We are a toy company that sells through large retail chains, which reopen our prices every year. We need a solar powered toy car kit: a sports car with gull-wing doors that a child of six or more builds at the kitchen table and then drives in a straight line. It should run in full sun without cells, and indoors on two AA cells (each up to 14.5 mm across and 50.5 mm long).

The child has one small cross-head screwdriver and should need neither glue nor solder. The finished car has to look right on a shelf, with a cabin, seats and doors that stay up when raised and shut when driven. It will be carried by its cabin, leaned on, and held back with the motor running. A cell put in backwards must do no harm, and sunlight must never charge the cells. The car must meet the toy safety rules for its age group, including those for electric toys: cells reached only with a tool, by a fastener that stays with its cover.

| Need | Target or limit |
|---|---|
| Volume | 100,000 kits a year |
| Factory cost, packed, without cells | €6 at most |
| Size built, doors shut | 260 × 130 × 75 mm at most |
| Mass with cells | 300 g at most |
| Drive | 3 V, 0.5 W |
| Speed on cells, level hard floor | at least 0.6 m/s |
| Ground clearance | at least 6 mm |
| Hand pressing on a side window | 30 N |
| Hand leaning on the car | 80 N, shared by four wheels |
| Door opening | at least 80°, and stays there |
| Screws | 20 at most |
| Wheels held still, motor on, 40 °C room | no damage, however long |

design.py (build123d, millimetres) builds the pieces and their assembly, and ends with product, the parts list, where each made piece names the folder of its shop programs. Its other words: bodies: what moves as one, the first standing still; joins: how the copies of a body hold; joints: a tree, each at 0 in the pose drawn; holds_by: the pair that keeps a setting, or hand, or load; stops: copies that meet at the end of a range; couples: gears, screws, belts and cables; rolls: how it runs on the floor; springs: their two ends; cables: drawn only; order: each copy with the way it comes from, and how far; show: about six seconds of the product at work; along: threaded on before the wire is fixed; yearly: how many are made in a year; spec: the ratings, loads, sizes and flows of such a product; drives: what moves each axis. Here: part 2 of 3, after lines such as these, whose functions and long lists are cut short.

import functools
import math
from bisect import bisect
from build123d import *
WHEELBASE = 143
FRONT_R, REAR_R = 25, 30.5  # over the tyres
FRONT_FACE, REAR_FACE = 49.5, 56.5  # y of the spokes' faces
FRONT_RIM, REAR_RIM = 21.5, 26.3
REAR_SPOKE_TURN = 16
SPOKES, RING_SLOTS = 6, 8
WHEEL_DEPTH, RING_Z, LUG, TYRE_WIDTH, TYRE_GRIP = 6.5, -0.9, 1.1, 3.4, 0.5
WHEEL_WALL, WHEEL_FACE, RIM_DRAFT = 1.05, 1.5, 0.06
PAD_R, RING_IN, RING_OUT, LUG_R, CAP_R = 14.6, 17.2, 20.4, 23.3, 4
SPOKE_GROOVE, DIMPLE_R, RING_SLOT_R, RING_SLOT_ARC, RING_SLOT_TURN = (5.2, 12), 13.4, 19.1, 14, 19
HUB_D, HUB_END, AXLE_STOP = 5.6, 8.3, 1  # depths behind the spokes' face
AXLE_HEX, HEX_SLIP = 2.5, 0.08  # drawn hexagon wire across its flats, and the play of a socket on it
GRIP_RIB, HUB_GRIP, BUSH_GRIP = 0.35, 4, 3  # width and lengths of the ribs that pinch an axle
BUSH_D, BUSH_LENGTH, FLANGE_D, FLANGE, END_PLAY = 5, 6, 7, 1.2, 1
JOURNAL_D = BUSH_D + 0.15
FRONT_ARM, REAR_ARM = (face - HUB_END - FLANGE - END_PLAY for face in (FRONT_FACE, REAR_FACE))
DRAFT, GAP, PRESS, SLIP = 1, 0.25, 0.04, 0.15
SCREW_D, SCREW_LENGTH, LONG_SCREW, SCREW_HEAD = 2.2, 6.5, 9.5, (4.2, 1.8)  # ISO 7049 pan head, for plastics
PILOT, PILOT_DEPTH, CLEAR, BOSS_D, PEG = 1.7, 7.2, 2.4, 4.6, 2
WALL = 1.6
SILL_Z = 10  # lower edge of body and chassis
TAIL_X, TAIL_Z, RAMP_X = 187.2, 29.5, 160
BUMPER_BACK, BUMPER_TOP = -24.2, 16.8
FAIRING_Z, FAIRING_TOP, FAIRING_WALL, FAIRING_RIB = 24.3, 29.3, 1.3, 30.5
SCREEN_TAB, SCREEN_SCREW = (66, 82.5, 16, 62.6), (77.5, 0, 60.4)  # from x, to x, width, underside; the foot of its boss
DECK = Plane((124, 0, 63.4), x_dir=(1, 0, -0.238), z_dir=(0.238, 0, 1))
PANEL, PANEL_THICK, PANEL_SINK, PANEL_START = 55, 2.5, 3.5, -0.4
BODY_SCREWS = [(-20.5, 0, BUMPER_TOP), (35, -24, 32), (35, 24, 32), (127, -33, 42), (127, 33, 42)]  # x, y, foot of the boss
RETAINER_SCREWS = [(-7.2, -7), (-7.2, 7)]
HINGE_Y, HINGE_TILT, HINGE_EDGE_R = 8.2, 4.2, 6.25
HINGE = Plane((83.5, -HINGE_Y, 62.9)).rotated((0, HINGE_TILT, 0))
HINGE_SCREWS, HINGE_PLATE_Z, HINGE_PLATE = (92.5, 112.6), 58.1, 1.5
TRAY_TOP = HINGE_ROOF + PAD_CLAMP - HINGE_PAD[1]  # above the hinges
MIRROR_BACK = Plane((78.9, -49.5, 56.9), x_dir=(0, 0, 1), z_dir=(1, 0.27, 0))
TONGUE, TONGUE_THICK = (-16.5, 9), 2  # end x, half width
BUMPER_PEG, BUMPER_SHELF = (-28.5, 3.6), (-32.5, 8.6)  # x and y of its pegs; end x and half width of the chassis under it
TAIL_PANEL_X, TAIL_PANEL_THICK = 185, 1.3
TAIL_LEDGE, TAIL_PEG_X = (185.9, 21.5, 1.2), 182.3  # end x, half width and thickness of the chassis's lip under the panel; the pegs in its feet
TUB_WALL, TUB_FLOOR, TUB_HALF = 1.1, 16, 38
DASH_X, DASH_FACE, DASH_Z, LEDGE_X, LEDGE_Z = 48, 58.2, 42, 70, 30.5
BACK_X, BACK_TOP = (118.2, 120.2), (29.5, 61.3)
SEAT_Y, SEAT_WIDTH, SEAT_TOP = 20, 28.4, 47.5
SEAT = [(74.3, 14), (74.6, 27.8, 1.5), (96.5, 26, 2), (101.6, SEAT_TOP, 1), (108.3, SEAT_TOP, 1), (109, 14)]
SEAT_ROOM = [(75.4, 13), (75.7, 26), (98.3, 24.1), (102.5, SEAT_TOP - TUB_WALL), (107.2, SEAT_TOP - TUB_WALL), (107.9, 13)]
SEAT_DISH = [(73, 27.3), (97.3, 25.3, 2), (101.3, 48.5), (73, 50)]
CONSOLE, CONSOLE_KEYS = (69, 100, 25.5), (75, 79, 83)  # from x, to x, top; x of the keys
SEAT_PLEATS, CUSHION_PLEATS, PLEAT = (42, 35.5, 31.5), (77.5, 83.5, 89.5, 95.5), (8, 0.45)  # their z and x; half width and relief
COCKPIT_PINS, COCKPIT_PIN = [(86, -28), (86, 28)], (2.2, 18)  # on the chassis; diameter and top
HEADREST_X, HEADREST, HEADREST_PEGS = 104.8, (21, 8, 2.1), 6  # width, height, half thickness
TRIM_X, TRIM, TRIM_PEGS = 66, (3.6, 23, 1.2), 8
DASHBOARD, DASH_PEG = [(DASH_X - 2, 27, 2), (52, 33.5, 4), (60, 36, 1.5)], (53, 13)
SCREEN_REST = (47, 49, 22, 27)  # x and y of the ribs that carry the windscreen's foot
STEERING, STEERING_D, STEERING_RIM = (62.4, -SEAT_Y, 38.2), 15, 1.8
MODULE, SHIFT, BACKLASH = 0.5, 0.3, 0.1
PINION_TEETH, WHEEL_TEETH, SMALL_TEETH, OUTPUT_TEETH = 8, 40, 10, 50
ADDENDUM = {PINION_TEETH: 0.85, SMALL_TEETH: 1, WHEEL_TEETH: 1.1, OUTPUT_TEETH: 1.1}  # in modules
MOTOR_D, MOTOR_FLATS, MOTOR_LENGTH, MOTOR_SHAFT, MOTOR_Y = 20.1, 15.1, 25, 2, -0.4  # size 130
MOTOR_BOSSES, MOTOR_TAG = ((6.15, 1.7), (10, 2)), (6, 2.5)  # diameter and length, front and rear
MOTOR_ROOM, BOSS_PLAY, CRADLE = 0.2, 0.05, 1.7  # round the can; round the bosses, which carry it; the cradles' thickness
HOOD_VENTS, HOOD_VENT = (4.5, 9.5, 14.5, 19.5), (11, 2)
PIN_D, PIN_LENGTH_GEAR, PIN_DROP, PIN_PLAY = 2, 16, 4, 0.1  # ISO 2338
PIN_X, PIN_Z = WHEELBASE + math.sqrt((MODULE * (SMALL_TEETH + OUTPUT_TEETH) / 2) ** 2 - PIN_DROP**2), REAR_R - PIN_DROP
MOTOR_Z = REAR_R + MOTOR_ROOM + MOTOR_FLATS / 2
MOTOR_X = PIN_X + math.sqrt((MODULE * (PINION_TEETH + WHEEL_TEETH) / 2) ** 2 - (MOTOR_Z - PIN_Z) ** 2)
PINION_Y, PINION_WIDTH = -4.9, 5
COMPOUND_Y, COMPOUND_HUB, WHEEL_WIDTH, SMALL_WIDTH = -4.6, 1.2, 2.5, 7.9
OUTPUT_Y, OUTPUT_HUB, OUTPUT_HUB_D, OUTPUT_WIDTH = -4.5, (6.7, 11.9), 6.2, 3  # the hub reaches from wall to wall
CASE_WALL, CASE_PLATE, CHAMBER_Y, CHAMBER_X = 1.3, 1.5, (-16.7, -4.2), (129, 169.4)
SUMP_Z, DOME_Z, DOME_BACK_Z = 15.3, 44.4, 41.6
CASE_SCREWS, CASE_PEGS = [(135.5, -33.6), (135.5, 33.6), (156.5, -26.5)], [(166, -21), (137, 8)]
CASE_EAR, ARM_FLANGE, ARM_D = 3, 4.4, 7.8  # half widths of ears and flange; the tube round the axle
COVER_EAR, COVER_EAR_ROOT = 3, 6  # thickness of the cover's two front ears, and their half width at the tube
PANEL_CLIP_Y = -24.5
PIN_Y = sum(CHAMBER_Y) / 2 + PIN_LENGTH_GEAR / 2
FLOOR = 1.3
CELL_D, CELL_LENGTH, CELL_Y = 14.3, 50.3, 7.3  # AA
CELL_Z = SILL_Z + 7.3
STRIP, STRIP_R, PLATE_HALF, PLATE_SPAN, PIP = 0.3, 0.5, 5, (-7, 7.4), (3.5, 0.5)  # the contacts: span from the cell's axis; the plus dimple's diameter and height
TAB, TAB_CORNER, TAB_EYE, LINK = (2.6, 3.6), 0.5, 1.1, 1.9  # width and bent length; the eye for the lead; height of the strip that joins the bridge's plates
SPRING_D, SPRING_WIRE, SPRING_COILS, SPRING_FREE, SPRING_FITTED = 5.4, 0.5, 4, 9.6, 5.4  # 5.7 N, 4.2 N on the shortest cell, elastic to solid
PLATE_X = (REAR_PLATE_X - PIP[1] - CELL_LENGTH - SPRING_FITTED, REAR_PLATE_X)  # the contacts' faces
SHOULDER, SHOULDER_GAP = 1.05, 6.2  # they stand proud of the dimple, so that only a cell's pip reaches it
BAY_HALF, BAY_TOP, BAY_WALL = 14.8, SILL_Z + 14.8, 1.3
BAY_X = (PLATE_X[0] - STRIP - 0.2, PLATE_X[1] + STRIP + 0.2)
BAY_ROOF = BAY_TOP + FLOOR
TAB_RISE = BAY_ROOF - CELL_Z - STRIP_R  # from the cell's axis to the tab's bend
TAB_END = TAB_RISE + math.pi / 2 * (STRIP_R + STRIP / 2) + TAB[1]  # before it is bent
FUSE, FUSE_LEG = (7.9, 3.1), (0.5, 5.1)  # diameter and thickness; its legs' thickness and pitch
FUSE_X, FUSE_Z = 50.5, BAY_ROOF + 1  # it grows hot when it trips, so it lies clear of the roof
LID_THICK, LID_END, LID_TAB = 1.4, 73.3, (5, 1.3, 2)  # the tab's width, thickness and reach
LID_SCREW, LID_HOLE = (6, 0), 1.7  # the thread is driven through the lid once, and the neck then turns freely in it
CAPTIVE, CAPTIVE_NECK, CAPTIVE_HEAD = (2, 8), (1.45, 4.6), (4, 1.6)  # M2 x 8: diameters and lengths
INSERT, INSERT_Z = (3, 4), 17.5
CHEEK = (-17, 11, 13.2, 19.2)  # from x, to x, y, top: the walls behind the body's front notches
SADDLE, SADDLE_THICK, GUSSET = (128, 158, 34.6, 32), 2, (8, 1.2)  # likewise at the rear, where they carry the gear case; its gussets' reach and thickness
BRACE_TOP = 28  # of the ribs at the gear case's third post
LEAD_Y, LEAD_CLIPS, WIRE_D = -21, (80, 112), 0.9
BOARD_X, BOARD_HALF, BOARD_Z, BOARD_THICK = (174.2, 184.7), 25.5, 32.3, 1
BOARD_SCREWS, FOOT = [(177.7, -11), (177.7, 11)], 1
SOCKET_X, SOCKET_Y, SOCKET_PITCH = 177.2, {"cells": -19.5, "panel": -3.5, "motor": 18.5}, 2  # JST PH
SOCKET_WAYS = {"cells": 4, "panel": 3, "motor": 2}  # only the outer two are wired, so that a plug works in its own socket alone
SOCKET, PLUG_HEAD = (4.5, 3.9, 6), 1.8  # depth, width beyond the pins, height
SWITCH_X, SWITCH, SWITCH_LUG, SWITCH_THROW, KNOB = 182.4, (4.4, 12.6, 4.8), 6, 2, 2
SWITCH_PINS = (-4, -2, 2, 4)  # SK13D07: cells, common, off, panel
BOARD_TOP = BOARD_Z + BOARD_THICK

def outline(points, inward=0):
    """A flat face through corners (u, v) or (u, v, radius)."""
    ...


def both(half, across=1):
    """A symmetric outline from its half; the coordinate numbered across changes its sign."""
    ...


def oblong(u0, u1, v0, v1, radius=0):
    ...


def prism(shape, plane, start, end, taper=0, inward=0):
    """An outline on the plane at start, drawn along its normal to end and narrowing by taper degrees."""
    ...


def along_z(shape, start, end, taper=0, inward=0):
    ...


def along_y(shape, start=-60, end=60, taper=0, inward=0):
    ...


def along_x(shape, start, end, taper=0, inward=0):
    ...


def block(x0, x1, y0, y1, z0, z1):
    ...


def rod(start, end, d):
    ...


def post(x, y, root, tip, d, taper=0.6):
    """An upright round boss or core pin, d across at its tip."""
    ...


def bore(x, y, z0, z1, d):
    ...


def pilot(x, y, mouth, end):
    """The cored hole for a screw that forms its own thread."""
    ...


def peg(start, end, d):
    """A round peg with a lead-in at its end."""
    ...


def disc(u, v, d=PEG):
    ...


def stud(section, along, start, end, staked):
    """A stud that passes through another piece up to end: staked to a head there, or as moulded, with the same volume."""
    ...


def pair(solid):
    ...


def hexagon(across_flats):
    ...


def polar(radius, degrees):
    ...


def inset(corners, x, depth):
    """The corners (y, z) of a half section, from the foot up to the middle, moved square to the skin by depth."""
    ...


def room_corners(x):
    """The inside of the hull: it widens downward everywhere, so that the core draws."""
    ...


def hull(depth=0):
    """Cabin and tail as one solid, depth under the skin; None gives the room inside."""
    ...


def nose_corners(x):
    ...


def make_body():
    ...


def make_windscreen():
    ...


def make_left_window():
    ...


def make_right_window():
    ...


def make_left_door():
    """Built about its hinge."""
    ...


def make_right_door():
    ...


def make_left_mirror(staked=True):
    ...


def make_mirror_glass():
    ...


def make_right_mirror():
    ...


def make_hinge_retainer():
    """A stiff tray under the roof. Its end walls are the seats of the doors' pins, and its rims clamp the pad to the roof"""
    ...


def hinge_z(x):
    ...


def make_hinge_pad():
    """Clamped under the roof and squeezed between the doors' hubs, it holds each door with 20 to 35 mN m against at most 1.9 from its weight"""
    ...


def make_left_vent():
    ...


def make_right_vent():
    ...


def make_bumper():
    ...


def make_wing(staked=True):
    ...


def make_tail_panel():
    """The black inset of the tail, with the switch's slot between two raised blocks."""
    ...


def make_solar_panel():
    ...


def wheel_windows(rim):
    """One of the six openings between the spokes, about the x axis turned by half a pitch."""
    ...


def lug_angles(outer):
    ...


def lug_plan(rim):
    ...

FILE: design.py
def wheel(rim, turn):
    """The axis is z, the spokes' face lies at z = 0. The lugs of the two sides are staggered, so the mould needs no slide."""
    k = rim / FRONT_RIM
    spokes = [90 - turn + 360 / SPOKES * n for n in range(SPOKES)]
    window = wheel_windows(rim)
    with BuildSketch() as grown:
        offset(window, WHEEL_WALL)
    with BuildPart() as pocket:
        with BuildSketch(Plane.XZ):
            Polygon((HUB_D / 2 + 0.1, -WHEEL_FACE), (PAD_R * k, -WHEEL_FACE), (RING_IN * k, RING_Z - WHEEL_FACE), (rim - WHEEL_WALL - 0.1, RING_Z - WHEEL_FACE),
                    (rim - WHEEL_WALL, -WHEEL_DEPTH - 1), (HUB_D / 2, -WHEEL_DEPTH - 1), align=None)
        revolve(axis=Axis.Z)
        wall = along_z(grown.face(), 0, -WHEEL_DEPTH - 2, 2)
        rib = along_z(oblong(RING_IN * k, rim, -0.5, 0.5), 0, -WHEEL_DEPTH - 2, 0.6).rotate(Axis.Z, 180 / SPOKES)
        add([solid.rotate(Axis.Z, angle) for angle in spokes for solid in (wall, rib)], mode=Mode.SUBTRACT)
    with BuildSketch() as lug:
        Circle(LUG_R * k)
        add(outline(lug_plan(rim)), mode=Mode.INTERSECT)
    with BuildPart() as relief:  # under an outer lug the rim's draft runs the other way
        add(along_z(lug_plan(rim), -WHEEL_DEPTH, RING_Z - LUG))
        add(Solid.make_cone(rim - 2 * RIM_DRAFT, rim - RIM_DRAFT, WHEEL_DEPTH + RING_Z - LUG, Plane.XY.offset(-WHEEL_DEPTH)), mode=Mode.SUBTRACT)
    with BuildPart() as piece:
        with BuildSketch(Plane.XZ):
            Polygon((0, 1.4), (CAP_R * k - 1.2, 1.4), (CAP_R * k, 0), (PAD_R * k, 0), (RING_IN * k + 0.2, RING_Z), (RING_OUT * k, RING_Z), (rim, RING_Z - 0.7),
                    (rim + RIM_DRAFT, -WHEEL_DEPTH), (HUB_D / 2, -WHEEL_DEPTH), (HUB_D / 2, -HUB_END), (0, -HUB_END), align=None)
        revolve(axis=Axis.Z)
        add([relief.part.rotate(Axis.Z, angle) for angle in lug_angles(True)], mode=Mode.SUBTRACT)
        add([along_z(lug.face(), RING_Z - 0.05, RING_Z - LUG).rotate(Axis.Z, angle) for angle in lug_angles(True)])
        add([along_z(lug.face(), LUG - WHEEL_DEPTH, -WHEEL_DEPTH).rotate(Axis.Z, angle) for angle in lug_angles(False)])
        opening = along_z(window, 0.1, -WHEEL_DEPTH - 1, 2)
        add([pocket.part, *(opening.rotate(Axis.Z, angle) for angle in spokes)], mode=Mode.SUBTRACT)
        with BuildSketch(Plane.XY.offset(0.1)):
            with PolarLocations(sum(SPOKE_GROOVE) / 2 * k, SPOKES, spokes[0]):
                SlotOverall((SPOKE_GROOVE[1] - SPOKE_GROOVE[0]) * k, 1.3 * k)
            with PolarLocations(DIMPLE_R * k, SPOKES, spokes[0]):
                Circle(0.7 * k)
        extrude(amount=-0.6, mode=Mode.SUBTRACT)
        with BuildSketch(Plane.XY.offset(RING_Z + 0.1)):
            with PolarLocations(0, RING_SLOTS, 90 - RING_SLOT_TURN):
                SlotArc(Edge.make_circle(RING_SLOT_R * k, start_angle=-RING_SLOT_ARC / 2, end_angle=RING_SLOT_ARC / 2), k)
        extrude(amount=-0.65, mode=Mode.SUBTRACT)
        notch = along_z(both([(1.7 * k, 0.9 * k), (4.6 * k, 3.2 * k)]), 0.8, 2)
        add([notch, notch.rotate(Axis.Z, 180)], mode=Mode.SUBTRACT)
        add(hex_socket(-HUB_END, -AXLE_STOP, HUB_GRIP), mode=Mode.SUBTRACT)
    return piece.part


def hex_socket(mouth, end, grip=0):
    """It slides on an axle's hexagon, which keys it. Three narrow ribs pinch the axle over the last grip, and go on with a thumb's 35 N"""
    flat, crest = (AXLE_HEX + HEX_SLIP) / 2, AXLE_HEX / 2 - PRESS
    with BuildPart() as socket:
        add([along_z(hexagon(2 * flat), mouth, end), along_z(hexagon(2 * flat + 0.6), mouth, mouth + 0.4, 40)])
        if grip:
            rib = along_x([(crest, end), (crest, end - grip), (flat + 0.1, end - grip - 1), (flat + 0.1, end)], -GRIP_RIB / 2, GRIP_RIB / 2)
            add([rib.rotate(Axis.Z, angle) for angle in (0, 120, 240)], mode=Mode.SUBTRACT)
    return socket.part


def make_front_wheel():
    return wheel(FRONT_RIM, 0)


def make_rear_wheel():
    return wheel(REAR_RIM, REAR_SPOKE_TURN)


def tyre(rim, radius):
    half = TYRE_WIDTH / 2
    with BuildPart() as ring:
        add(Plane.XZ * outline([(rim - TYRE_GRIP, -half, 0.6), (radius, -half, half - 0.1), (radius, half, half - 0.1), (rim - TYRE_GRIP, half, 0.6)]))
        revolve(axis=Axis.Z)
    return ring.part


def make_front_tyre():
    return tyre(FRONT_RIM, FRONT_R)


def make_rear_tyre():
    return tyre(REAR_RIM, REAR_R)


def axle(face):
    """Cut from hexagon wire and tumbled; it bottoms in both hubs, which sets the end play"""
    with BuildPart() as bar:
        add(along_z(hexagon(AXLE_HEX), AXLE_STOP - face, face - AXLE_STOP))
        chamfer(bar.edges().filter_by(Axis.Z, reverse=True), 0.2)
    return bar.part


def make_front_axle():
    return axle(FRONT_FACE)


def make_rear_axle():
    return axle(REAR_FACE)


def make_bush():
    """Turns with the axle; its flange lies against the wheel's hub"""
    with BuildPart() as bush:
        Cylinder(FLANGE_D / 2, FLANGE, align=(Align.CENTER, Align.CENTER, Align.MAX))
        end = -FLANGE - BUSH_LENGTH
        add(post(0, 0, -FLANGE, end, BUSH_D - 0.1))  # BUSH_D across where it enters its journal
        chamfer(bush.edges().sort_by(Axis.Z)[0], 0.2)
        add(hex_socket(end, 0, BUSH_GRIP), mode=Mode.SUBTRACT)
    return bush.part


def make_axle_retainer():
    """The black trough that holds the front axle up in the fairings."""
    plan = both([(-4.5, 15), (-4, FRONT_ARM), (4, FRONT_ARM), (4.5, 15)])
    bottom = CHEEK[3] + 0.3
    with BuildPart() as retainer:
        add(along_z(plan, FAIRING_Z, bottom, DRAFT))
        fillet(retainer.edges().group_by(Axis.Z)[0].filter_by(Axis.X, reverse=True), 2)
        add(along_z(oblong(-2.8, 2.8, -FAIRING_RIB + 0.2, FAIRING_RIB - 0.2), FAIRING_Z, bottom + FAIRING_WALL, DRAFT), mode=Mode.SUBTRACT)
        add(pair(along_z(oblong(-2.7, 2.7, FAIRING_RIB + 1.4, FRONT_ARM - 2), FAIRING_Z, bottom + FAIRING_WALL, DRAFT)), mode=Mode.SUBTRACT)
        add(rod((0, -FRONT_ARM - 1, FRONT_R), (0, FRONT_ARM + 1, FRONT_R), JOURNAL_D), mode=Mode.SUBTRACT)
        for x, y in RETAINER_SCREWS:
            add(along_z([(-4, y - 2.8), (-4, y + 2.8), (x - 2.8, y + 2.8, 2.7), (x - 2.8, y - 2.8, 2.7)], FAIRING_Z - FLOOR, FAIRING_Z))
            add(rod((x, y, bottom), (x, y, FAIRING_Z), CLEAR), mode=Mode.SUBTRACT)
    return retainer.part


# Cockpit


def tub_plan(inward=0, front=DASH_X):
    return along_z(both([(front, 33 - (DASH_X - front) * 0.4), (60, TUB_HALF), (BACK_X[1], TUB_HALF)]), SILL_Z + FLOOR - inward, 63, 0.6, inward)


def seat_plan(y, inward=0):
    return along_z(oblong(70, 112, y - SEAT_WIDTH / 2, y + SEAT_WIDTH / 2), 13, 50, DRAFT, inward)


def cockpit_room():
    """The hollow under dashboard, floor, console and seats, open to the front for the cell bay."""
    w, foot = TUB_WALL, SILL_Z + FLOOR
    seats = []
    for y in (-SEAT_Y, SEAT_Y):
        with BuildPart() as seat:
            add(along_y(SEAT_ROOM))
            add(seat_plan(y, w), mode=Mode.INTERSECT)
        seats.append(seat.part)
    with BuildPart() as room:
        add(along_y([(DASH_X - 5, 5), (DASH_X - 5, DASH_Z - w), (DASH_FACE - w, DASH_Z - w), (DASH_FACE - w + 0.2, LEDGE_Z - w),
                     (LEDGE_X - w - 0.3, LEDGE_Z - w), (LEDGE_X - w, TUB_FLOOR - w), (BACK_X[0], TUB_FLOOR - w), (BACK_X[0] + 0.2, 5)]))
        add(tub_plan(w, DASH_X - 4), mode=Mode.INTERSECT)
        add([*seats, along_z(oblong(CONSOLE[0] - 3, CONSOLE[1] - w, -3.1, 3.1), foot, CONSOLE[2] - w, DRAFT)])
        add(along_x(oblong(LEAD_Y - 4, LEAD_Y + 4, foot - 1, TUB_FLOOR - w), BACK_X[0] - 1, BACK_X[1] + 2))  # way for the cells' leads
        add([post(x, y, 26, foot + 0.7, BOSS_D) for x, y in COCKPIT_PINS], mode=Mode.SUBTRACT)
        add([solid for x, y in COCKPIT_PINS for solid in (post(x, y, foot, 24, COCKPIT_PIN[0]), post(x, y, foot + 0.6, foot + 1.2, COCKPIT_PIN[0], 40))])
    return room.part


def pleats(y):
    """The upholstery's panels in the dish of a seat."""
    (x0, z0), (x1, z1, _), (x2, z2) = SEAT_DISH[:3]
    half, relief = PLEAT
    panels = []
    for z in SEAT_PLEATS:
        x = x1 + (x2 - x1) * (z - z1) / (z2 - z1)
        corner = 1.6 if z == SEAT_PLEATS[0] else 0.5
        with BuildPart() as panel:
            add(along_y([(x - relief, z), (x + 0.3, z), (x - relief + 0.1, z - 5), (x - relief - 0.15, z - 5)]))
            add(along_x([(y + v, w) for v, w in both([(half, z - 5), (half - 0.2, z - corner), (half - 0.2 - corner, z)], 0)], x - 2, x + 2), mode=Mode.INTERSECT)
        panels.append(panel.part)
    cushion = Plane((x0, y, z0), x_dir=(x1 - x0, 0, z1 - z0), z_dir=(z0 - z1, 0, x1 - x0))
    return panels + [prism(oblong(a - x0 + 0.2, b - x0 - 0.2, -half, half, 0.8), cushion, -0.2, relief, 20) for a, b in zip(CUSHION_PLEATS, CUSHION_PLEATS[1:])]


def make_cockpit():
    """It stands on two pins of the chassis, and the body holds it down"""
    foot = SILL_Z + FLOOR
    with BuildPart() as back:
        add(along_y([(BACK_X[0], foot), (BACK_X[0] + 0.5, BACK_TOP[1]), (BACK_X[1] - 0.5, BACK_TOP[1]), (BACK_X[1] + 0.1, foot)]))
        add(along_x(both([(45, foot), (38.5, 46), BACK_TOP], 0), 110, 125), mode=Mode.INTERSECT)
    seats = []
    for y in (-SEAT_Y, SEAT_Y):
        with BuildPart() as dish:
            add(along_y(SEAT_DISH))
            add(along_z(oblong(68, 112, y - 10.5, y + 10.5), 52, 24, 3), mode=Mode.INTERSECT)
        with BuildPart() as seat:
            add(along_y(SEAT))
            add(seat_plan(y), mode=Mode.INTERSECT)
            add(dish.part, mode=Mode.SUBTRACT)
            add(pleats(y))
        seats.append(seat.part)
    with BuildPart() as tub:
        add(along_y([(DASH_X - 1, foot), (DASH_X - 1, DASH_Z), (DASH_FACE, DASH_Z, 1), (DASH_FACE + 0.2, LEDGE_Z), (LEDGE_X - 0.3, LEDGE_Z, 1),
                     (LEDGE_X, TUB_FLOOR), (BACK_X[0] + 1, TUB_FLOOR), (BACK_X[0] + 1, foot)]))
        add(back.part)
        add(tub_plan(), mode=Mode.INTERSECT)
        add([*seats, along_z(oblong(*CONSOLE[:2], -4.5, 4.5, 1), TUB_FLOOR - 1, CONSOLE[2], DRAFT)])
        add([along_z(oblong(x - 1.2, x + 1.2, -2.5, 2.5, 0.5), CONSOLE[2], CONSOLE[2] + 0.5) for x in CONSOLE_KEYS])
        add(cockpit_room(), mode=Mode.SUBTRACT)
        for y in (-SEAT_Y, SEAT_Y):
            for side in (-1, 1):
                for x, reach, z in ((HEADREST_X, HEADREST_PEGS, SEAT_TOP), (TRIM_X, TRIM_PEGS, LEDGE_Z)):
                    add(bore(x, y + side * reach, z - 2, z, PEG + SLIP), mode=Mode.SUBTRACT)
        add(pair(bore(*DASH_PEG, DASH_Z - 2, DASH_Z, PEG + SLIP)), mode=Mode.SUBTRACT)
        add(along_x(column_peg(*STEERING[1:], SLIP), DASH_FACE - 3, DASH_FACE + 1), mode=Mode.SUBTRACT)
    return tub.part


def column_peg(y=0, z=0, grow=0):
    half = (PEG + grow) / 2
    return oblong(y - half, y + half, z - half, z + half)


def make_headrest():
    width, height, half = HEADREST
    face = oblong(-width / 2, width / 2, 0, height, 1.5)
    with BuildPart() as rest:
        add([along_x(face, 0, -half, 3), along_x(face, 0, half, 3)])
        add(along_x(oblong(1.4 - width / 2, width / 2 - 1.4, 1.4, height - 1.4, 0.6), half, 1.5 - half, 3), mode=Mode.SUBTRACT)
        add(along_x(both([(0, 5.4), (2.6, 2.8), (1.6, 2.8), (0, 4.4)], 0), -half, -half - 0.3))
        add(pair(peg((0, HEADREST_PEGS, 0.5), (0, HEADREST_PEGS, -2 * TUB_WALL), PEG)))
    return rest.part


def make_dash_trim(staked=True):
    depth, width, thick = TRIM
    with BuildPart() as trim:
        add(along_z(oblong(-depth / 2, depth / 2, -width / 2, width / 2, 0.8), 0, thick, 5))
        for side in (-1, 1):
            add(stud(disc(0, side * TRIM_PEGS), along_z, 0, -TUB_WALL, staked))
    return trim.part


def make_dashboard(staked=True):
    with BuildPart() as rest:
        add(along_z(oblong(*SCREEN_REST), DASH_Z + TUB_WALL, DASH_Z + 8, DRAFT))
        add(Pos(0, 0, -GAP) * hull(None), mode=Mode.INTERSECT)
    with BuildPart() as cover:
        add([along_z(both(DASHBOARD), DASH_Z, DASH_Z + TUB_WALL, 5), *pair(rest.part)])
        add(along_z(oblong(DASH_FACE - 4, DASH_FACE + 1.2, -SEAT_Y - 7, -SEAT_Y + 7, 2), DASH_Z + TUB_WALL, DASH_Z + 2.1, 20))  # cowl
        for side in (-1, 1):
            add(stud(disc(DASH_PEG[0], side * DASH_PEG[1]), along_z, DASH_Z, DASH_Z - TUB_WALL, staked))
    return cover.part


def make_steering_wheel(staked=True):
    """The column is x; its square stud sets the wheel straight."""
    reach = DASH_FACE + 0.07 - STEERING[0]
    radius = (STEERING_D - STEERING_RIM) / 2
    with BuildPart() as piece:
        Torus(radius, STEERING_RIM / 2, rotation=(0, 90, 0))
        add([along_x(oblong(-radius, radius, -1.2, 1.2), -0.6, 0.6), along_x(oblong(-1.2, 1.2, -radius, 0), -0.6, 0.6)])
        add(Solid.make_cone(2.8, 2.2, 1.3, Plane.YZ))
        add(Solid.make_cone(2, 1.8, -reach, Plane((0, 0, 0), z_dir=(-1, 0, 0))))
        add(stud(column_peg(), along_x, reach, reach - TUB_WALL - 0.03, staked))
    return piece.part


# Drive


def gear_face(teeth, shift):
    """Involute teeth, 20 degrees, the first on the x axis. The wheels' teeth are long: with all play taken up, both meshes keep a contact ratio over 1.2."""
    pressure = math.radians(20)
    pitch = MODULE * teeth / 2
    base, root, tip = pitch * math.cos(pressure), pitch + MODULE * (shift - 1.35), pitch + MODULE * (shift + ADDENDUM[teeth])
    thickness = MODULE * (math.pi / 2 + 2 * shift * math.tan(pressure)) - BACKLASH / 2

    def flank(radius, middle, side):
        roll = math.acos(min(base / radius, 1))
        half = thickness / (2 * pitch) + math.tan(pressure) - pressure - math.tan(roll) + roll
        return polar(radius, middle + side * math.degrees(half))

    start = max(base, root)
    radii = (start, (start + tip) / 2, tip)
    edges = []
    for n in range(teeth):
        middle = 360 * n / teeth
        for side in (-1, 1):
            edges.append(Edge.make_three_point_arc(*(flank(r, middle, side) for r in radii)))
            if root < base:
                edges.append(Edge.make_line(flank(root, middle, side), flank(base, middle, side)))
        edges.append(Edge.make_line(flank(tip, middle, -1), flank(tip, middle, 1)))
        edges.append(Edge.make_line(flank(root, middle, 1), flank(root, middle + 360 / teeth, -1)))
    return Face(Wire(edges))


def in_mesh(at, teeth, angle, other_at, other_teeth):
    """The turn of a gear at other_at that meshes with one at at."""
    line = math.degrees(math.atan2(other_at[1] - at[1], other_at[0] - at[0]))
    return line + 180 + (180 - (angle - line) * teeth) / other_teeth


def web_recess(inner, outer, z0, z1):
    with BuildPart() as ring:
        add(rod((0, 0, z0), (0, 0, z1), 2 * outer))
        add(rod((0, 0, z0), (0, 0, z1), 2 * inner), mode=Mode.SUBTRACT)
    return ring.part


def make_pinion():
    with BuildPart() as gear:
        extrude(gear_face(PINION_TEETH, SHIFT), PINION_WIDTH, dir=(0, 0, 1))
        add([bore(0, 0, 0, PINION_WIDTH, MOTOR_SHAFT - PRESS), post(0, 0, 0, 0.25, MOTOR_SHAFT - PRESS, 35)], mode=Mode.SUBTRACT)
    return gear.part


def make_compound_gear():
    z0, z1 = COMPOUND_HUB, COMPOUND_HUB + WHEEL_WIDTH
    with BuildPart() as gear:
        add(rod((0, 0, 0), (0, 0, z0), 4.6))
        extrude(Pos(0, 0, z0) * gear_face(WHEEL_TEETH, -SHIFT), WHEEL_WIDTH, dir=(0, 0, 1))
        extrude(Pos(0, 0, z1) * gear_face(SMALL_TEETH, SHIFT), SMALL_WIDTH, dir=(0, 0, 1))
        add(web_recess(2.3, 7.8, z0, z0 + 1.1), mode=Mode.SUBTRACT)
        add([bore(0, 0, 0, z1 + SMALL_WIDTH, PIN_D + PIN_PLAY), post(0, 0, 0, 0.3, PIN_D + PIN_PLAY, 45)], mode=Mode.SUBTRACT)
    return gear.part


def make_output_gear():
    """It floats on the axle, and the case's walls keep it in line with its pinion."""
    z0, length = OUTPUT_HUB
    z1 = z0 + OUTPUT_WIDTH
    with BuildPart() as gear:
        add([post(0, 0, z0, 0, OUTPUT_HUB_D - 0.2), bore(0, 0, z0, length, OUTPUT_HUB_D)])
        extrude(Pos(0, 0, z0) * gear_face(OUTPUT_TEETH, -SHIFT), OUTPUT_WIDTH, dir=(0, 0, 1))
        add([web_recess(OUTPUT_HUB_D / 2, 10.2, z0, z0 + 0.8), web_recess(OUTPUT_HUB_D / 2, 10.2, z1 - 0.8, z1)], mode=Mode.SUBTRACT)
        add(hex_socket(0, length), mode=Mode.SUBTRACT)
    return gear.part


def make_gear_pin():
    with BuildPart() as pin:
        Cylinder(PIN_D / 2, PIN_LENGTH_GEAR, align=(Align.CENTER, Align.CENTER, Align.MIN))
        chamfer(pin.edges().filter_by(GeomType.CIRCLE), 0.2)
    return pin.part


def make_motor():
    """The can of a size 130 motor: its front face at z = 0, the shaft along +z."""
    with BuildPart() as can:
        with BuildSketch():
            Circle(MOTOR_D / 2)
            Rectangle(MOTOR_D, MOTOR_FLATS, mode=Mode.INTERSECT)
        extrude(amount=-MOTOR_LENGTH)
        (front, nose_length), (rear, tail_length) = MOTOR_BOSSES
        add([bore(0, 0, 0, nose_length, front), bore(0, 0, -MOTOR_LENGTH, -MOTOR_LENGTH - tail_length, rear)])
        with Locations(*((side * MOTOR_TAG[0], MOTOR_TAG[1], -MOTOR_LENGTH - 1.25) for side in (-1, 1))):
            Box(0.4, 2, 2.5)  # solder tags
        add(rod((0, 0, 2), (0, 0, 1 - MOTOR_LENGTH), MOTOR_SHAFT + 0.06), mode=Mode.SUBTRACT)
    return can.part


def make_motor_shaft():
    with BuildPart() as shaft:
        add(rod((0, 0, 1.1 - MOTOR_LENGTH), (0, 0, 9.5), MOTOR_SHAFT))
        chamfer(shaft.edges().sort_by(Axis.Z)[-1], 0.2)
    return shaft.part


def chamber(top, grow=0):
    """The room of the gears above or below the case's joint face, or with grow its wall."""
    x0, x1 = CHAMBER_X[0] - grow, CHAMBER_X[1] + grow
    if top:
        z, back = DOME_Z + grow, DOME_BACK_Z + grow
        shape = [(x0, REAR_R), (x0 + 0.3, z, 11 + grow), (WHEELBASE + 6, z, 4), (WHEELBASE + 14, back, 4), (x1 - 0.3, back, 5 + grow), (x1, REAR_R)]
    else:
        z = SUMP_Z - grow
        shape = [(x0, REAR_R), (x0 + 0.3, z, 11 + grow), (x1 - 0.3, z, 10.8 + grow), (x1, REAR_R)]
    with BuildPart() as solid:
        add(along_y(shape, -25, 5))
        add(along_z(oblong(x0 - 2, x1 + 2, CHAMBER_Y[0] - grow, CHAMBER_Y[1] + grow), REAR_R, z + (1 if top else -1), 0.6), mode=Mode.INTERSECT)
    return solid.part


def cradles():
    """y from and to, half width and seat's diameter of the two walls that carry the motor by its bosses."""
    front, back = MOTOR_Y - MOTOR_ROOM, MOTOR_Y + MOTOR_LENGTH + MOTOR_ROOM
    return [(front - CRADLE, front, 6, MOTOR_BOSSES[0][0] + BOSS_PLAY), (back, back + CRADLE, 7.3, MOTOR_BOSSES[1][0] + BOSS_PLAY)]


def hood(grow=0):
    """The motor's room in the cover, or with grow its wall."""
    half, top = MOTOR_D / 2 + MOTOR_ROOM + grow, MOTOR_Z + MOTOR_FLATS / 2 + MOTOR_ROOM + grow
    front, rear = cradles()
    with BuildPart() as solid:
        add(along_y([(MOTOR_X - half - 0.2, REAR_R), (MOTOR_X - half, MOTOR_Z + 4 + grow / 3, 6), (MOTOR_X - 7 - grow / 2, top), (MOTOR_X + 7 + grow / 2, top),
                     (MOTOR_X + half, MOTOR_Z + 4 + grow / 3, 6), (MOTOR_X + half + 0.2, REAR_R)], -10, 35))
        add(along_z(oblong(MOTOR_X - 15, MOTOR_X + 15, front[0] - 0.2 - grow, rear[0] + 0.2 + grow), REAR_R, top + 1, 0.6), mode=Mode.INTERSECT)
    return solid.part

def case_plate(z):
    """The flange of a case half, from the joint face to z, with the half tube round the axle."""
    with BuildPart() as plate:
        with BuildSketch(Plane.XY.offset(REAR_R)):
            add(outline(oblong(CHAMBER_X[0] - 2, CHAMBER_X[1] + 1.6, CHAMBER_Y[0] - 3.2, 0, 2)))
            add(outline(oblong(WHEELBASE, MOTOR_X + 12.2, CHAMBER_Y[1], cradles()[1][1] + 0.6, 1)))
            add(outline(oblong(WHEELBASE - ARM_FLANGE, WHEELBASE + ARM_FLANGE, -REAR_ARM, REAR_ARM)))
            for x, y in CASE_SCREWS[:2] + CASE_PEGS[1:]:
                add(outline(oblong(x - CASE_EAR, WHEELBASE, y - CASE_EAR, y + CASE_EAR, 2)))
            for x, y in (CASE_SCREWS[2], CASE_PEGS[0]):
                add(outline(oblong(WHEELBASE, x + CASE_EAR, y - CASE_EAR, CHAMBER_Y[0], 2)))
            with Locations(*CASE_SCREWS):
                Circle(CLEAR / 2, mode=Mode.SUBTRACT)
        extrude(amount=z - REAR_R)
        add(rod((WHEELBASE, -REAR_ARM, REAR_R), (WHEELBASE, REAR_ARM, REAR_R), ARM_D))
        split(bisect_by=Plane.XY.offset(REAR_R), keep=Keep.TOP if z > REAR_R else Keep.BOTTOM)
    return plate.part


def axle_way():
    """The bore of the case's arms, with a groove for grease in each journal."""
    y = REAR_ARM - 3
    return [rod((WHEELBASE, -REAR_ARM, REAR_R), (WHEELBASE, REAR_ARM, REAR_R), JOURNAL_D),
            *pair(rod((WHEELBASE, y - 0.75, REAR_R), (WHEELBASE, y + 0.75, REAR_R), JOURNAL_D + 0.6))]


def journal_mouth():
    """The lead-in of the lower journals."""
    r = JOURNAL_D / 2
    return along_y([(WHEELBASE + x, z) for x, z in both([(r - 0.3, REAR_R - 1), (r + 0.3, REAR_R)], 0)])


def make_gear_case():
    """Gears and motor drop into open seats, each with a lead-in; two lugs place the case between the chassis's saddles."""
    z = REAR_R - CASE_PLATE
    y0, y1 = PIN_Y - PIN_LENGTH_GEAR - 0.1, PIN_Y + 0.1
    lug = SADDLE[2] - SADDLE_THICK + 0.1
    with BuildPart() as case:
        add([case_plate(z), chamber(False, CASE_WALL)])
        add(along_z(oblong(PIN_X - 2.4, PIN_X + 2.4, y0 - 1.2, y1 + 1.2), z, PIN_Z - 2.3, DRAFT))
        add(pair(along_z(oblong(WHEELBASE - 2, WHEELBASE + 2, lug - 1.6, lug), REAR_R - 2.5, REAR_R - 5.5, 5)))
        for start, end, half, seat in cradles():
            add(along_z(oblong(MOTOR_X - half, MOTOR_X + half, start, end), REAR_R, MOTOR_Z + 0.8, 0.6))
            mouth = both([(seat / 2, MOTOR_Z - 0.01), (seat / 2 + 0.6, MOTOR_Z + 0.9)], 0)
            add([rod((MOTOR_X, start, MOTOR_Z), (MOTOR_X, end, MOTOR_Z), seat), along_y([(MOTOR_X + x, z) for x, z in mouth], start, end)], mode=Mode.SUBTRACT)
        add([chamber(False), *axle_way(), journal_mouth()], mode=Mode.SUBTRACT)
        add([rod((PIN_X, y0, PIN_Z), (PIN_X, y1, PIN_Z), PIN_D),
             along_z(oblong(PIN_X - PIN_D / 2, PIN_X + PIN_D / 2, y0, y1), PIN_Z, REAR_R, -DRAFT)], mode=Mode.SUBTRACT)
        with Locations(*((x, y, REAR_R) for x, y in CASE_PEGS)):
            Hole((PEG + SLIP) / 2, CASE_PLATE)
    return case.part


def cover_openings():
    """Slots for the motor's shaft, and for its end cap, whose boss the cover holds down."""
    front, (back, end, half, seat) = cradles()

    def slot(half, top, radius, y0, y1):
        return along_y([(MOTOR_X - half - 0.2, REAR_R), (MOTOR_X - half, top, radius), (MOTOR_X + half, top, radius), (MOTOR_X + half + 0.2, REAR_R)], y0, y1)

    return [slot(1.3, MOTOR_Z + 1.5, 0.6, CHAMBER_Y[1] - 1, front[0] + 0.5), slot(half + 0.2, MOTOR_Z + seat / 2, 2.5, back - 0.5, end + 1)]


def cover_ear():
    """The rear wheels bear upward on the cover, so a hand that leans on the car hangs on its two front ears."""
    x, y = CASE_SCREWS[1]
    plan = both([(x - CASE_EAR, CASE_EAR, 2), (x, CASE_EAR), (WHEELBASE - ARM_FLANGE + 1, COVER_EAR_ROOT), (WHEELBASE, COVER_EAR_ROOT)])
    with BuildPart() as ear:
        add(Pos(0, y) * along_z(plan, REAR_R, REAR_R + COVER_EAR))
        with Locations((x, y, REAR_R + COVER_EAR)):
            Hole(CLEAR / 2)
    return ear.part


def make_gear_cover():
    z, roof = REAR_R + CASE_PLATE, MOTOR_Z + MOTOR_FLATS / 2 + MOTOR_ROOM
    start, end, _, seat = cradles()[0]
    length, width = HOOD_VENT
    with BuildPart() as cover:
        add([case_plate(z), chamber(True, CASE_WALL), hood(CASE_WALL), *pair(cover_ear())])
        add([along_z(oblong(WHEELBASE - 2, WHEELBASE + 2, y - 0.6, y + 0.6), z + 1, z + 7, DRAFT) for y in (PANEL_CLIP_Y - 1.6, PANEL_CLIP_Y + 1.6)])
        add([chamber(True), hood(), *axle_way(), *cover_openings()], mode=Mode.SUBTRACT)
        add([along_z(oblong(MOTOR_X - length / 2, MOTOR_X + length / 2, y - width / 2, y + width / 2, 0.8), roof, roof + 2) for y in HOOD_VENTS], mode=Mode.SUBTRACT)
        add(along_z(oblong(MOTOR_X - 0.7, MOTOR_X + 0.7, start - 0.5, end), roof + 0.1, MOTOR_Z + seat / 2, DRAFT))  # holds the motor's front boss down
        for y in (CHAMBER_Y[0] - 0.75, CHAMBER_Y[1] + 0.7):  # fingers that hold the gear pin down
            add(along_z(oblong(PIN_X - 0.9, PIN_X + 0.9, y - 0.6, y + 0.6), REAR_R, PIN_Z + PIN_D / 2 + 0.02, DRAFT))
        add([peg((x, y, REAR_R), (x, y, REAR_R - CASE_PLATE), PEG) for x, y in CASE_PEGS])
    return cover.part


# Chassis, cells and contacts


def plate_outline(bridge, tab_end):
    """A contact as blanked, about a cell's axis; the bridge is two plates on one link, about their middle."""
    (low, high), half = PLATE_SPAN, TAB[0] / 2
    at = CELL_Y if bridge else 0
    plate = [(at + PLATE_HALF, low, 0.5), (at + PLATE_HALF, high, 1), (at + half, high, 0.3), (at + half, *tab_end)]
    if bridge:
        plate += [(at - half, *tab_end), (at - half, high, 0.3), (at - PLATE_HALF, high, 1), (at - PLATE_HALF, low + LINK, 0.3)]
    return both(plate, 0)


def bent_tab(eye):
    """The end of a tab, bent over the bay's roof."""
    width, length = TAB
    y, z = TAB_RISE + STRIP_R, STRIP + STRIP_R
    with BuildPart() as tab:
        with BuildSketch(Plane.YZ):
            with Locations((TAB_RISE, z)):
                Circle(STRIP_R + STRIP)
                Circle(STRIP_R, mode=Mode.SUBTRACT)
                Rectangle(2, 2, align=(Align.MIN, Align.MAX), mode=Mode.INTERSECT)
        extrude(amount=width / 2, both=True)
        add(along_y(both([(width / 2, z), (width / 2, z + length, TAB_CORNER)], 0), y, y + STRIP))
        if eye:
            add(along_y(disc(0, z + length - width / 2, TAB_EYE), y, y + STRIP), mode=Mode.SUBTRACT)
    return tab.part


def contact(dimple, bridge=False, bent=True):
    """It slides up into the slots in the bay's end wall; its tab passes the roof and is then bent over. z points to the cell."""
    d, height = PIP
    with BuildPart() as piece:
        add(along_z(plate_outline(bridge, (TAB_RISE,) if bent else (TAB_END, TAB_CORNER)), 0, STRIP))
        if bent:
            with Locations(*((x, 0) for x in ((-CELL_Y, CELL_Y) if bridge else (0,)))):
                add(bent_tab(eye=not bridge))
        elif not bridge:
            add(bore(0, TAB_END - TAB[0] / 2, 0, STRIP, TAB_EYE), mode=Mode.SUBTRACT)
        if dimple is not None:
            add(post(dimple, 0, STRIP, STRIP + height, d, 45))
            add(post(dimple, 0, 0, height, d, 45), mode=Mode.SUBTRACT)
    return piece.part


def make_plus_contact(bent=True):
    return contact(0, bent=bent)


def make_minus_contact(bent=True):
    return contact(None, bent=bent)


def make_bridge_contact(bent=True):
    return contact(CELL_Y, True, bent)


def make_fuse():
    """One leg is soldered to the plus contact's tab, the other to the red lead"""
    (d, thick), (leg, pitch), foot = FUSE, FUSE_LEG, BAY_ROOF + STRIP
    rise, bend = FUSE_Z + thick / 2, FUSE_X + 5
    with BuildPart() as fuse:
        add(bore(FUSE_X, -CELL_Y - pitch / 2, FUSE_Z, FUSE_Z + thick, d))
        for y, end in ((-CELL_Y, PLATE_X[1] - 1.2), (-CELL_Y - pitch, bend + 1.5)):
            add(along_y([(FUSE_X, rise), (bend, foot), (end, foot), (end, foot + leg), (bend, foot + leg), (FUSE_X, rise + leg)], y - leg / 2, y + leg / 2))
    return fuse.part


def make_cell_spring():
    with BuildPart() as spring:
        Cylinder(SPRING_D / 2, SPRING_FITTED, align=(Align.CENTER, Align.CENTER, Align.MIN))
        Hole(SPRING_D / 2 - SPRING_WIRE)
    return spring.part


def ramp(lift):
    """All that lies below the chassis's underside, raised by lift."""
    slope = (TAIL_Z - SILL_Z) / (TAIL_X - 1.2 - RAMP_X)
    x = RAMP_X - lift * (math.hypot(1, slope) - 1) / slope
    return along_y([(-50, -10), (-50, SILL_Z + lift), (x, SILL_Z + lift, 8 - lift), (210, SILL_Z + lift + (210 - x) * slope), (210, -10)])


def cell_bay():
    """Room for two AA cells, 14.5 x 50.5 each, with a slot for each contact and the poles' signs in the roof."""
    front, rear = PLATE_X
    low, link = SILL_Z, CELL_Z + PLATE_SPAN[0] + LINK + 0.15
    with BuildPart() as bay:
        add(along_z(oblong(front + SHOULDER, rear - SHOULDER, -BAY_HALF - 0.2, BAY_HALF + 0.2), low, BAY_TOP, 0.7))
        for face, back, way in ((front, BAY_X[0], 1), (rear, BAY_X[1], -1)):
            for y in (-CELL_Y, CELL_Y):
                for reach, half in ((0.25, PLATE_HALF + 0.3), (SHOULDER + 1, SHOULDER_GAP / 2)):
                    add(along_z(oblong(*sorted((back, face + way * reach)), y - half, y + half), low, BAY_TOP, 0.6))
                add(block(back + way * 0.15, face + way * 0.8, y - TAB[0] / 2 - 0.3, y + TAB[0] / 2 + 0.3, BAY_TOP - 0.5, BAY_ROOF))
                x, sign = face + way * 10, [(0.6, 3), (3, 0.6)] if y * way > 0 else [(0.6, 3)]
                add([block(x - u, x + u, y - v, y + v, BAY_TOP, BAY_TOP + 0.3) for u, v in sign])
            mouth = [(back, low), (back + way * 0.025, link), (face + way * 0.7, link), (face + way * 1.4, link + 2), (face + way * 1.4, low)]
            add(along_y(mouth, -CELL_Y - PLATE_HALF, CELL_Y + PLATE_HALF))
    return bay.part


def screw_wells():
    return [post(x, y, SILL_Z, chassis_seat(z) - FLOOR, SCREW_HEAD[0] + 0.6) for x, y, z in BODY_SCREWS]


def chassis_seat(z):
    """The top of the post under a body screw; the bumper's tongue lies on the front one."""
    return z - TONGUE_THICK if z == BUMPER_TOP else z


def gusset(x, y, reach, top):
    """A rib across the car that braces a wall or post at y."""
    foot = SILL_Z + FLOOR
    with BuildPart() as rib:
        add(along_z(oblong(x - GUSSET[1] / 2 - 0.15, x + GUSSET[1] / 2 + 0.15, -50, 50), foot - 0.5, top, 0.6))
        add(along_x([(y, foot - 0.5), (y + reach, foot - 0.5), (y + reach / 4, top), (y, top)], x - 2, x + 2), mode=Mode.INTERSECT)
    return rib.part


def saddle():
    """The wall behind the right rear notch. The gear case's arm lies in it between two horns, so a knock on a wheel goes into the wall, not the screws."""
    x0, x1, y, top = SADDLE
    seat, ahead, behind = REAR_R - CASE_PLATE, CASE_SCREWS[1][0] - CASE_EAR - 0.05, WHEELBASE + ARM_FLANGE + 0.05
    with BuildPart() as wall:
        add(along_z(oblong(x0, x1, y - SADDLE_THICK, y), SILL_Z + FLOOR - 0.5, top, 0.6))
        add(along_y([(ahead - 0.6, top), (ahead, top - 1), (ahead, seat), (behind, seat), (behind, top - 1), (behind + 0.6, top)]), mode=Mode.SUBTRACT)
        add(along_y([(behind + 4, top), (x1, BRACE_TOP), (x1, top)]), mode=Mode.SUBTRACT)
        add(rod((WHEELBASE, 0, REAR_R), (WHEELBASE, 50, REAR_R), ARM_D + 0.1), mode=Mode.SUBTRACT)
        add([gusset(x, y - SADDLE_THICK / 2, -GUSSET[0], seat - 3) for x in (CASE_SCREWS[1][0], behind + 2)])
    return wall.part


def make_chassis():
    cheek = [(x, inset(nose_corners, x, WALL)[0].X - 0.5) for x in (BUMPER_BACK + 0.5, -17, -8, 3, 19.5)]
    flank = [(x, room_corners(x)[0].X - 0.6 - max(x - RAMP_X, 0) * 0.02) for x in (26, 33, 41, 50, 61, 75, 90, 105, 115, 125, 140, 165, TAIL_PANEL_X - 0.3)]
    top = SILL_Z + FLOOR
    with BuildPart() as chassis:
        with BuildSketch(Plane.XY.offset(SILL_Z)):
            with BuildLine():
                for side in (-1, 1):
                    Spline(*((x, side * y) for x, y in cheek))
                    Spline(*((x, side * y) for x, y in [cheek[-1], *flank]))
                for x, y in (cheek[0], flank[-1]):
                    Line((x, -y), (x, y))
            make_face()
        extrude(amount=25)
        add(ramp(FLOOR), mode=Mode.INTERSECT)
        add(along_z(oblong(BUMPER_SHELF[0], BUMPER_BACK + 3, -BUMPER_SHELF[1], BUMPER_SHELF[1], 1.5), SILL_Z, top))
        add(along_z(oblong(BAY_X[0] - BAY_WALL, BAY_X[1] + BAY_WALL, -BAY_HALF - BAY_WALL - 0.2, BAY_HALF + BAY_WALL + 0.2, 1), top, BAY_ROOF, 0.7))
        x0, x1, y, z = CHEEK
        add([*pair(along_z(oblong(x0, x1, y - 1.5, y), top, z, 0.6)), *pair(saddle())])
        add([post(x, y, top, chassis_seat(z), SCREW_HEAD[0] + 3) for x, y, z in BODY_SCREWS])
        pillars = [*((x, y, REAR_R - CASE_PLATE) for x, y in CASE_SCREWS), *((x, y, BOARD_Z - FOOT) for x, y in BOARD_SCREWS)]
        add([*(post(x, y, top, z, BOSS_D - 0.2) for x, y, z in pillars), post(*LID_SCREW, top, INSERT_Z, 2 * INSERT[0])])
        x, y = CASE_SCREWS[2]
        add(along_z([(x + 0.8, y + 0.8), (WHEELBASE + 5, y + 0.8), (WHEELBASE + 5, y - 0.8), (x - 0.8, y - 0.8),
                     (x - 0.8, SADDLE_THICK / 2 - SADDLE[2]), (x + 0.8, SADDLE_THICK / 2 - SADDLE[2])], top, BRACE_TOP, 0.6))  # braces the third post both ways
        d, z = COCKPIT_PIN
        add([solid for x, y in COCKPIT_PINS for solid in (post(x, y, top, z, d - 0.02), post(x, y, z, z + 0.6, d - 0.8, 33))])
        add([peg((TAIL_PEG_X, y, ramp_z(TAIL_PEG_X)), (TAIL_PEG_X, y, BOARD_Z - 0.1), PEG) for _, y in BOARD_SCREWS])
        for x in LEAD_CLIPS:
            add([along_z(oblong(x - 2, x + 2, y - 0.5, y + 0.5), top, top + 2.4, DRAFT) for y in (LEAD_Y - 1.8, LEAD_Y + 1.8)])
        add([along_z(oblong(BAY_X[1] + 0.5, BACK_X[0] - 1, y - 0.55, y + 0.55), top, top + 2.5, DRAFT) for y in (-13, 13)])  # ribs
        add([ramp(0), cell_bay(), *screw_wells()], mode=Mode.SUBTRACT)
        x, half, thick = TAIL_LEDGE
        add(block(x - 3, x, -half, half, TAIL_Z - thick, TAIL_Z))
        half = LID_TAB[0] / 2 + 0.3
        add(pair(block(LID_END - LID_TAB[2] - 2.2, LID_END, CELL_Y - half, CELL_Y + half, SILL_Z, top)), mode=Mode.SUBTRACT)
        add([pilot(x, y, z, max(z - PILOT_DEPTH, ramp_z(x) + 2.2)) for x, y, z in pillars], mode=Mode.SUBTRACT)
        add([post(x, y, SILL_Z, z - PILOT_DEPTH - 1.2, 2.2) for x, y, z in pillars if (x, y) in CASE_SCREWS], mode=Mode.SUBTRACT)
        add([bore(*LID_SCREW, SILL_Z, INSERT_Z, CLEAR), bore(*LID_SCREW, INSERT_Z - INSERT[1], INSERT_Z, INSERT[0])], mode=Mode.SUBTRACT)
        add([*(bore(x, y, chassis_seat(z), SILL_Z, CLEAR) for x, y, z in BODY_SCREWS), *pair(bore(*BUMPER_PEG, SILL_Z, top, PEG + SLIP))], mode=Mode.SUBTRACT)
    return chassis.part


def ramp_z(x):
    return SILL_Z + max(x - RAMP_X, 0) * (TAIL_Z - SILL_Z) / (TAIL_X - 1.2 - RAMP_X)


def make_cell_lid():
    width, thick, reach = LID_TAB
    z0, top = SILL_Z - LID_THICK, SILL_Z + FLOOR + SLIP
    x, half = LID_SCREW[0], BAY_HALF + 1.4
    with BuildPart() as lid:
        add(along_z(both([(x - 3.2, 3.6, 2), (BAY_X[0] - 1.5, 3.6), (BAY_X[0] - 1.5, half, 1.5), (LID_END - 0.1, half, 1.5)]), z0, SILL_Z))
        add(pair(along_z(oblong(20, 58, BAY_HALF - 1.1, BAY_HALF), SILL_Z, SILL_Z + 1.2, 5)))
        add(pair(along_y([(LID_END - 1.4, SILL_Z), (LID_END - 1.3, top + thick), (LID_END + reach, top + thick), (LID_END + reach, top + 0.4),
                          (LID_END + reach - 0.6, top), (LID_END - 0.1, top), (LID_END - 0.1, SILL_Z)], CELL_Y - width / 2, CELL_Y + width / 2)))
        with Locations((*LID_SCREW, SILL_Z)):
            Hole(LID_HOLE / 2)
    return lid.part


def make_cell():
    with BuildPart() as cell:
        Cylinder(CELL_D / 2, CELL_LENGTH - 1.2, align=(Align.CENTER, Align.CENTER, Align.MIN))
        chamfer(cell.edges().filter_by(GeomType.CIRCLE), 0.4)
        Cylinder(2.55, CELL_LENGTH, align=(Align.CENTER, Align.CENTER, Align.MIN))
    return cell.part


def pan_screw(shank, head, height):
    """The shank's corners (radius, z) run from the tip to the head."""
    with BuildPart() as screw:
        with BuildSketch(Plane.XZ):
            Polygon(*shank, (head / 2, 0), (head / 2, height - 0.75), (head / 3, height), (0, height), align=None)
        revolve(axis=Axis.Z)
        with BuildSketch(Plane.XY.offset(height)):
            Rectangle(2.2, 0.5)
            Rectangle(0.5, 2.2)
        extrude(amount=-1, mode=Mode.SUBTRACT)
    return screw.part


def tapping_screw(length):
    return pan_screw([(0, -length), (0.2, -length), (SCREW_D / 2, 0.8 * SCREW_D - length), (SCREW_D / 2, 0)], *SCREW_HEAD)


def make_lid_screw():
    """Undone, its thread draws back from the insert but cannot pass the lid (IEC 62115), which then swings down off its hooks."""
    (d, length), (neck, reach) = CAPTIVE, CAPTIVE_NECK
    return pan_screw([(0, -length), (d / 2 - 0.25, -length), (d / 2, 0.25 - length), (d / 2, -reach), (neck / 2, -reach), (neck / 2, 0)], *CAPTIVE_HEAD)


def make_insert():
    with BuildPart() as insert:
        Cylinder(INSERT[0] / 2, INSERT[1], align=(Align.CENTER, Align.CENTER, Align.MAX))
        Hole(CAPTIVE[0] / 2)
    return insert.part


def make_screw():
    return tapping_screw(SCREW_LENGTH)


def make_long_screw():
    return tapping_screw(LONG_SCREW)


# Switch board


def socket_pins(name):
    return [SOCKET_PITCH * (k - (SOCKET_WAYS[name] - 1) / 2) for k in range(SOCKET_WAYS[name])]


def socket_width(name):
    return 2 * socket_pins(name)[-1] + SOCKET[1]


def board_holes():
    """x, y and diameter of each hole."""
    return [*((x, y, CLEAR) for x, y in BOARD_SCREWS), *((SWITCH_X, y, 0.8) for y in SWITCH_PINS), *((SWITCH_X, side * SWITCH_LUG, 1.2) for side in (-1, 1)),
            *((SOCKET_X, y + pin, 0.75) for name, y in SOCKET_Y.items() for pin in socket_pins(name))]


def make_switch_board():
    with BuildPart() as board:
        add(along_z(oblong(*BOARD_X, -BOARD_HALF, BOARD_HALF), 0, BOARD_THICK))
        for x, y, d in board_holes():
            with Locations((x, y, BOARD_THICK)):
                Hole(d / 2)
    return board.part


def make_mode_switch():
    """A right-angle slide switch with three places: panel, off, cells."""
    depth, width, height = SWITCH
    with BuildPart() as case:
        Box(depth, width, height, align=(Align.CENTER, Align.CENTER, Align.MIN))
        with Locations((0.6, 0, height / 2)):
            Box(depth - 2, 2 * SWITCH_THROW + KNOB + 1.1, KNOB + 1.1, mode=Mode.SUBTRACT)
        with Locations((depth / 2, 0, height / 2)):
            Box(2, 2 * SWITCH_THROW + KNOB + 0.1, KNOB + 0.1, mode=Mode.SUBTRACT)
        add([rod((0, y, 0), (0, y, -2.6), 0.6) for y in SWITCH_PINS] + pair(rod((0, SWITCH_LUG, 0.5), (0, SWITCH_LUG, -2.6), 1)))
    return case.part


def make_switch_knob():
    with BuildPart() as knob:
        with Locations((0.6, 0, 0)):
            Box(SWITCH[0] - 2.1, KNOB + 1, KNOB + 1)
        Box(SWITCH[0] / 2 + 4, KNOB, KNOB, align=(Align.MIN, Align.CENTER, Align.CENTER))
    return knob.part


def plug_shape(name, grow=0):
    """The keyed section of a JST PH plug."""
    x, y, key = SOCKET[0] / 2 - 0.6 + grow, socket_width(name) / 2 - 0.6 + grow, socket_pins(name)[-1] - 0.4 + grow
    return both([(-x, y), (x, y), (x, key), (x + 0.35, key)])


def socket(name):
    with BuildPart() as piece:
        Box(SOCKET[0], socket_width(name), SOCKET[2], align=(Align.CENTER, Align.CENTER, Align.MIN))
        add(along_z(plug_shape(name), 1.2, SOCKET[2]), mode=Mode.SUBTRACT)
        add([bore(0, y, 0, -2.6, 0.6) for y in socket_pins(name)])
    return piece.part


def plug(name):
    with BuildPart() as piece:
        add(along_z(plug_shape(name, PRESS / 2), 1.3, SOCKET[2]))
        with Locations((0, 0, SOCKET[2])):
            Box(SOCKET[0], socket_width(name) - 0.1, PLUG_HEAD, align=(Align.CENTER, Align.CENTER, Align.MIN))
    return piece.part


def make_wide_socket():
    return socket("cells")


def make_wide_plug():
    return plug("cells")


def make_middle_socket():
    return socket("panel")


def make_middle_plug():
    return plug("panel")


def make_socket():
    return socket("motor")


def make_plug():
    return plug("motor")


def on_board(name):
    return Location((SOCKET_X, SOCKET_Y[name], BOARD_TOP))


def in_bay(x, y, way):
    """A place on a cell's axis whose z axis points that way along the car and whose y axis points up."""
    return Plane((x, y, CELL_Z), x_dir=(0, way, 0), z_dir=(way, 0, 0)).location


def across(x, y, z, side=-1, turn=0):
    """A place whose z axis points to that side of the car and whose y axis points up."""
    return Location((x, y, z), (90, 0, turn) if side < 0 else (-90, 0, 180 + turn))


def from_above(x, y, z):
    return Location((x, y, z))


def from_below(x, y, z):
    return Location((x, y, z), (180, 0, 0))


COMPOUND_TURN = in_mesh((WHEELBASE, REAR_R), OUTPUT_TEETH, 0, (PIN_X, PIN_Z), SMALL_TEETH)
PINION_TURN = in_mesh((PIN_X, PIN_Z), WHEEL_TEETH, COMPOUND_TURN, (MOTOR_X, MOTOR_Z), PINION_TEETH)
TYRE_DEPTH = (WHEEL_DEPTH - RING_Z) / 2
SIDES = (-1, 1)
SCREWS = {
    "body": [from_below(x, y, z - FLOOR) for x, y, z in BODY_SCREWS[1:]],
    "windscreen": [from_below(*SCREEN_SCREW[:2], SCREEN_SCREW[2] - FLOOR)],
    "front axle": [from_below(x, y, FAIRING_Z - FLOOR) for x, y in RETAINER_SCREWS],
    "hinges": [from_below(x, 0, HINGE_PLATE_Z - HINGE_PLATE) for x in HINGE_SCREWS],
    "board": [from_above(x, y, BOARD_TOP) for x, y in BOARD_SCREWS],
}

if __name__ == "__main__":
    front_wheel, rear_wheel, front_tyre, rear_tyre, glass = make_front_wheel(), make_rear_wheel(), make_front_tyre(), make_rear_tyre(), make_mirror_glass()
    bush, headrest, trim, cell, spring = make_bush(), make_headrest(), make_dash_trim(), make_cell(), make_cell_spring()
    screw, long_screw = make_screw(), make_long_screw()
    assembly = Compound(children=[
        Location() * make_chassis(),  # Chassis-1
        Location() * make_body(),  # Body-1
        Location() * make_bumper(),  # Bumper-1
        Location() * make_windscreen(),  # Windscreen-1
        Location() * make_left_vent(),  # Left vent-1
        Location() * make_right_vent(),  # Right vent-1
        Location() * make_wing(),  # Wing-1
        Location() * make_tail_panel(),  # Tail panel-1
        DECK.location * Location((PANEL_START, 0, -PANEL_SINK)) * make_solar_panel(),  # Solar panel-1
        HINGE.location * make_left_door(),  # Left door-1
        Location((0, 2 * HINGE_Y, 0)) * HINGE.location * make_right_door(),  # Right door-1
        Location() * make_left_window(),  # Left window-1
        Location() * make_right_window(),  # Right window-1
        Location() * make_left_mirror(),  # Left mirror-1
        Location() * make_right_mirror(),  # Right mirror-1
        *[Location((MIRROR_BACK.origin.X, -side * MIRROR_BACK.origin.Y, MIRROR_BACK.origin.Z), (90 + side * 90, 0, 0)) * glass for side in SIDES],  # Mirror glass
        Location() * make_hinge_retainer(),  # Hinge retainer-1
        Location((HINGE_SCREWS[0], 0, hinge_z(HINGE_SCREWS[0]) + TRAY_TOP), (0, HINGE_TILT, 0)) * make_hinge_pad(),  # Hinge pad-1
        Location() * make_cockpit(),  # Cockpit-1
        Location() * make_dashboard(),  # Dashboard-1
        Location(STEERING) * make_steering_wheel(),  # Steering wheel-1
        *[Location((HEADREST_X, side * SEAT_Y, SEAT_TOP)) * headrest for side in SIDES],  # Headrest
        *[Location((TRIM_X, side * SEAT_Y, LEDGE_Z)) * trim for side in SIDES],  # Dash trim
        *[across(0, side * FRONT_FACE, FRONT_R, side) * front_wheel for side in SIDES],  # Front wheel
        *[across(WHEELBASE, side * REAR_FACE, REAR_R, side) * rear_wheel for side in SIDES],  # Rear wheel
        *[across(0, side * (FRONT_FACE - TYRE_DEPTH), FRONT_R, side) * front_tyre for side in SIDES],  # Front tyre
        *[across(WHEELBASE, side * (REAR_FACE - TYRE_DEPTH), REAR_R, side) * rear_tyre for side in SIDES],  # Rear tyre
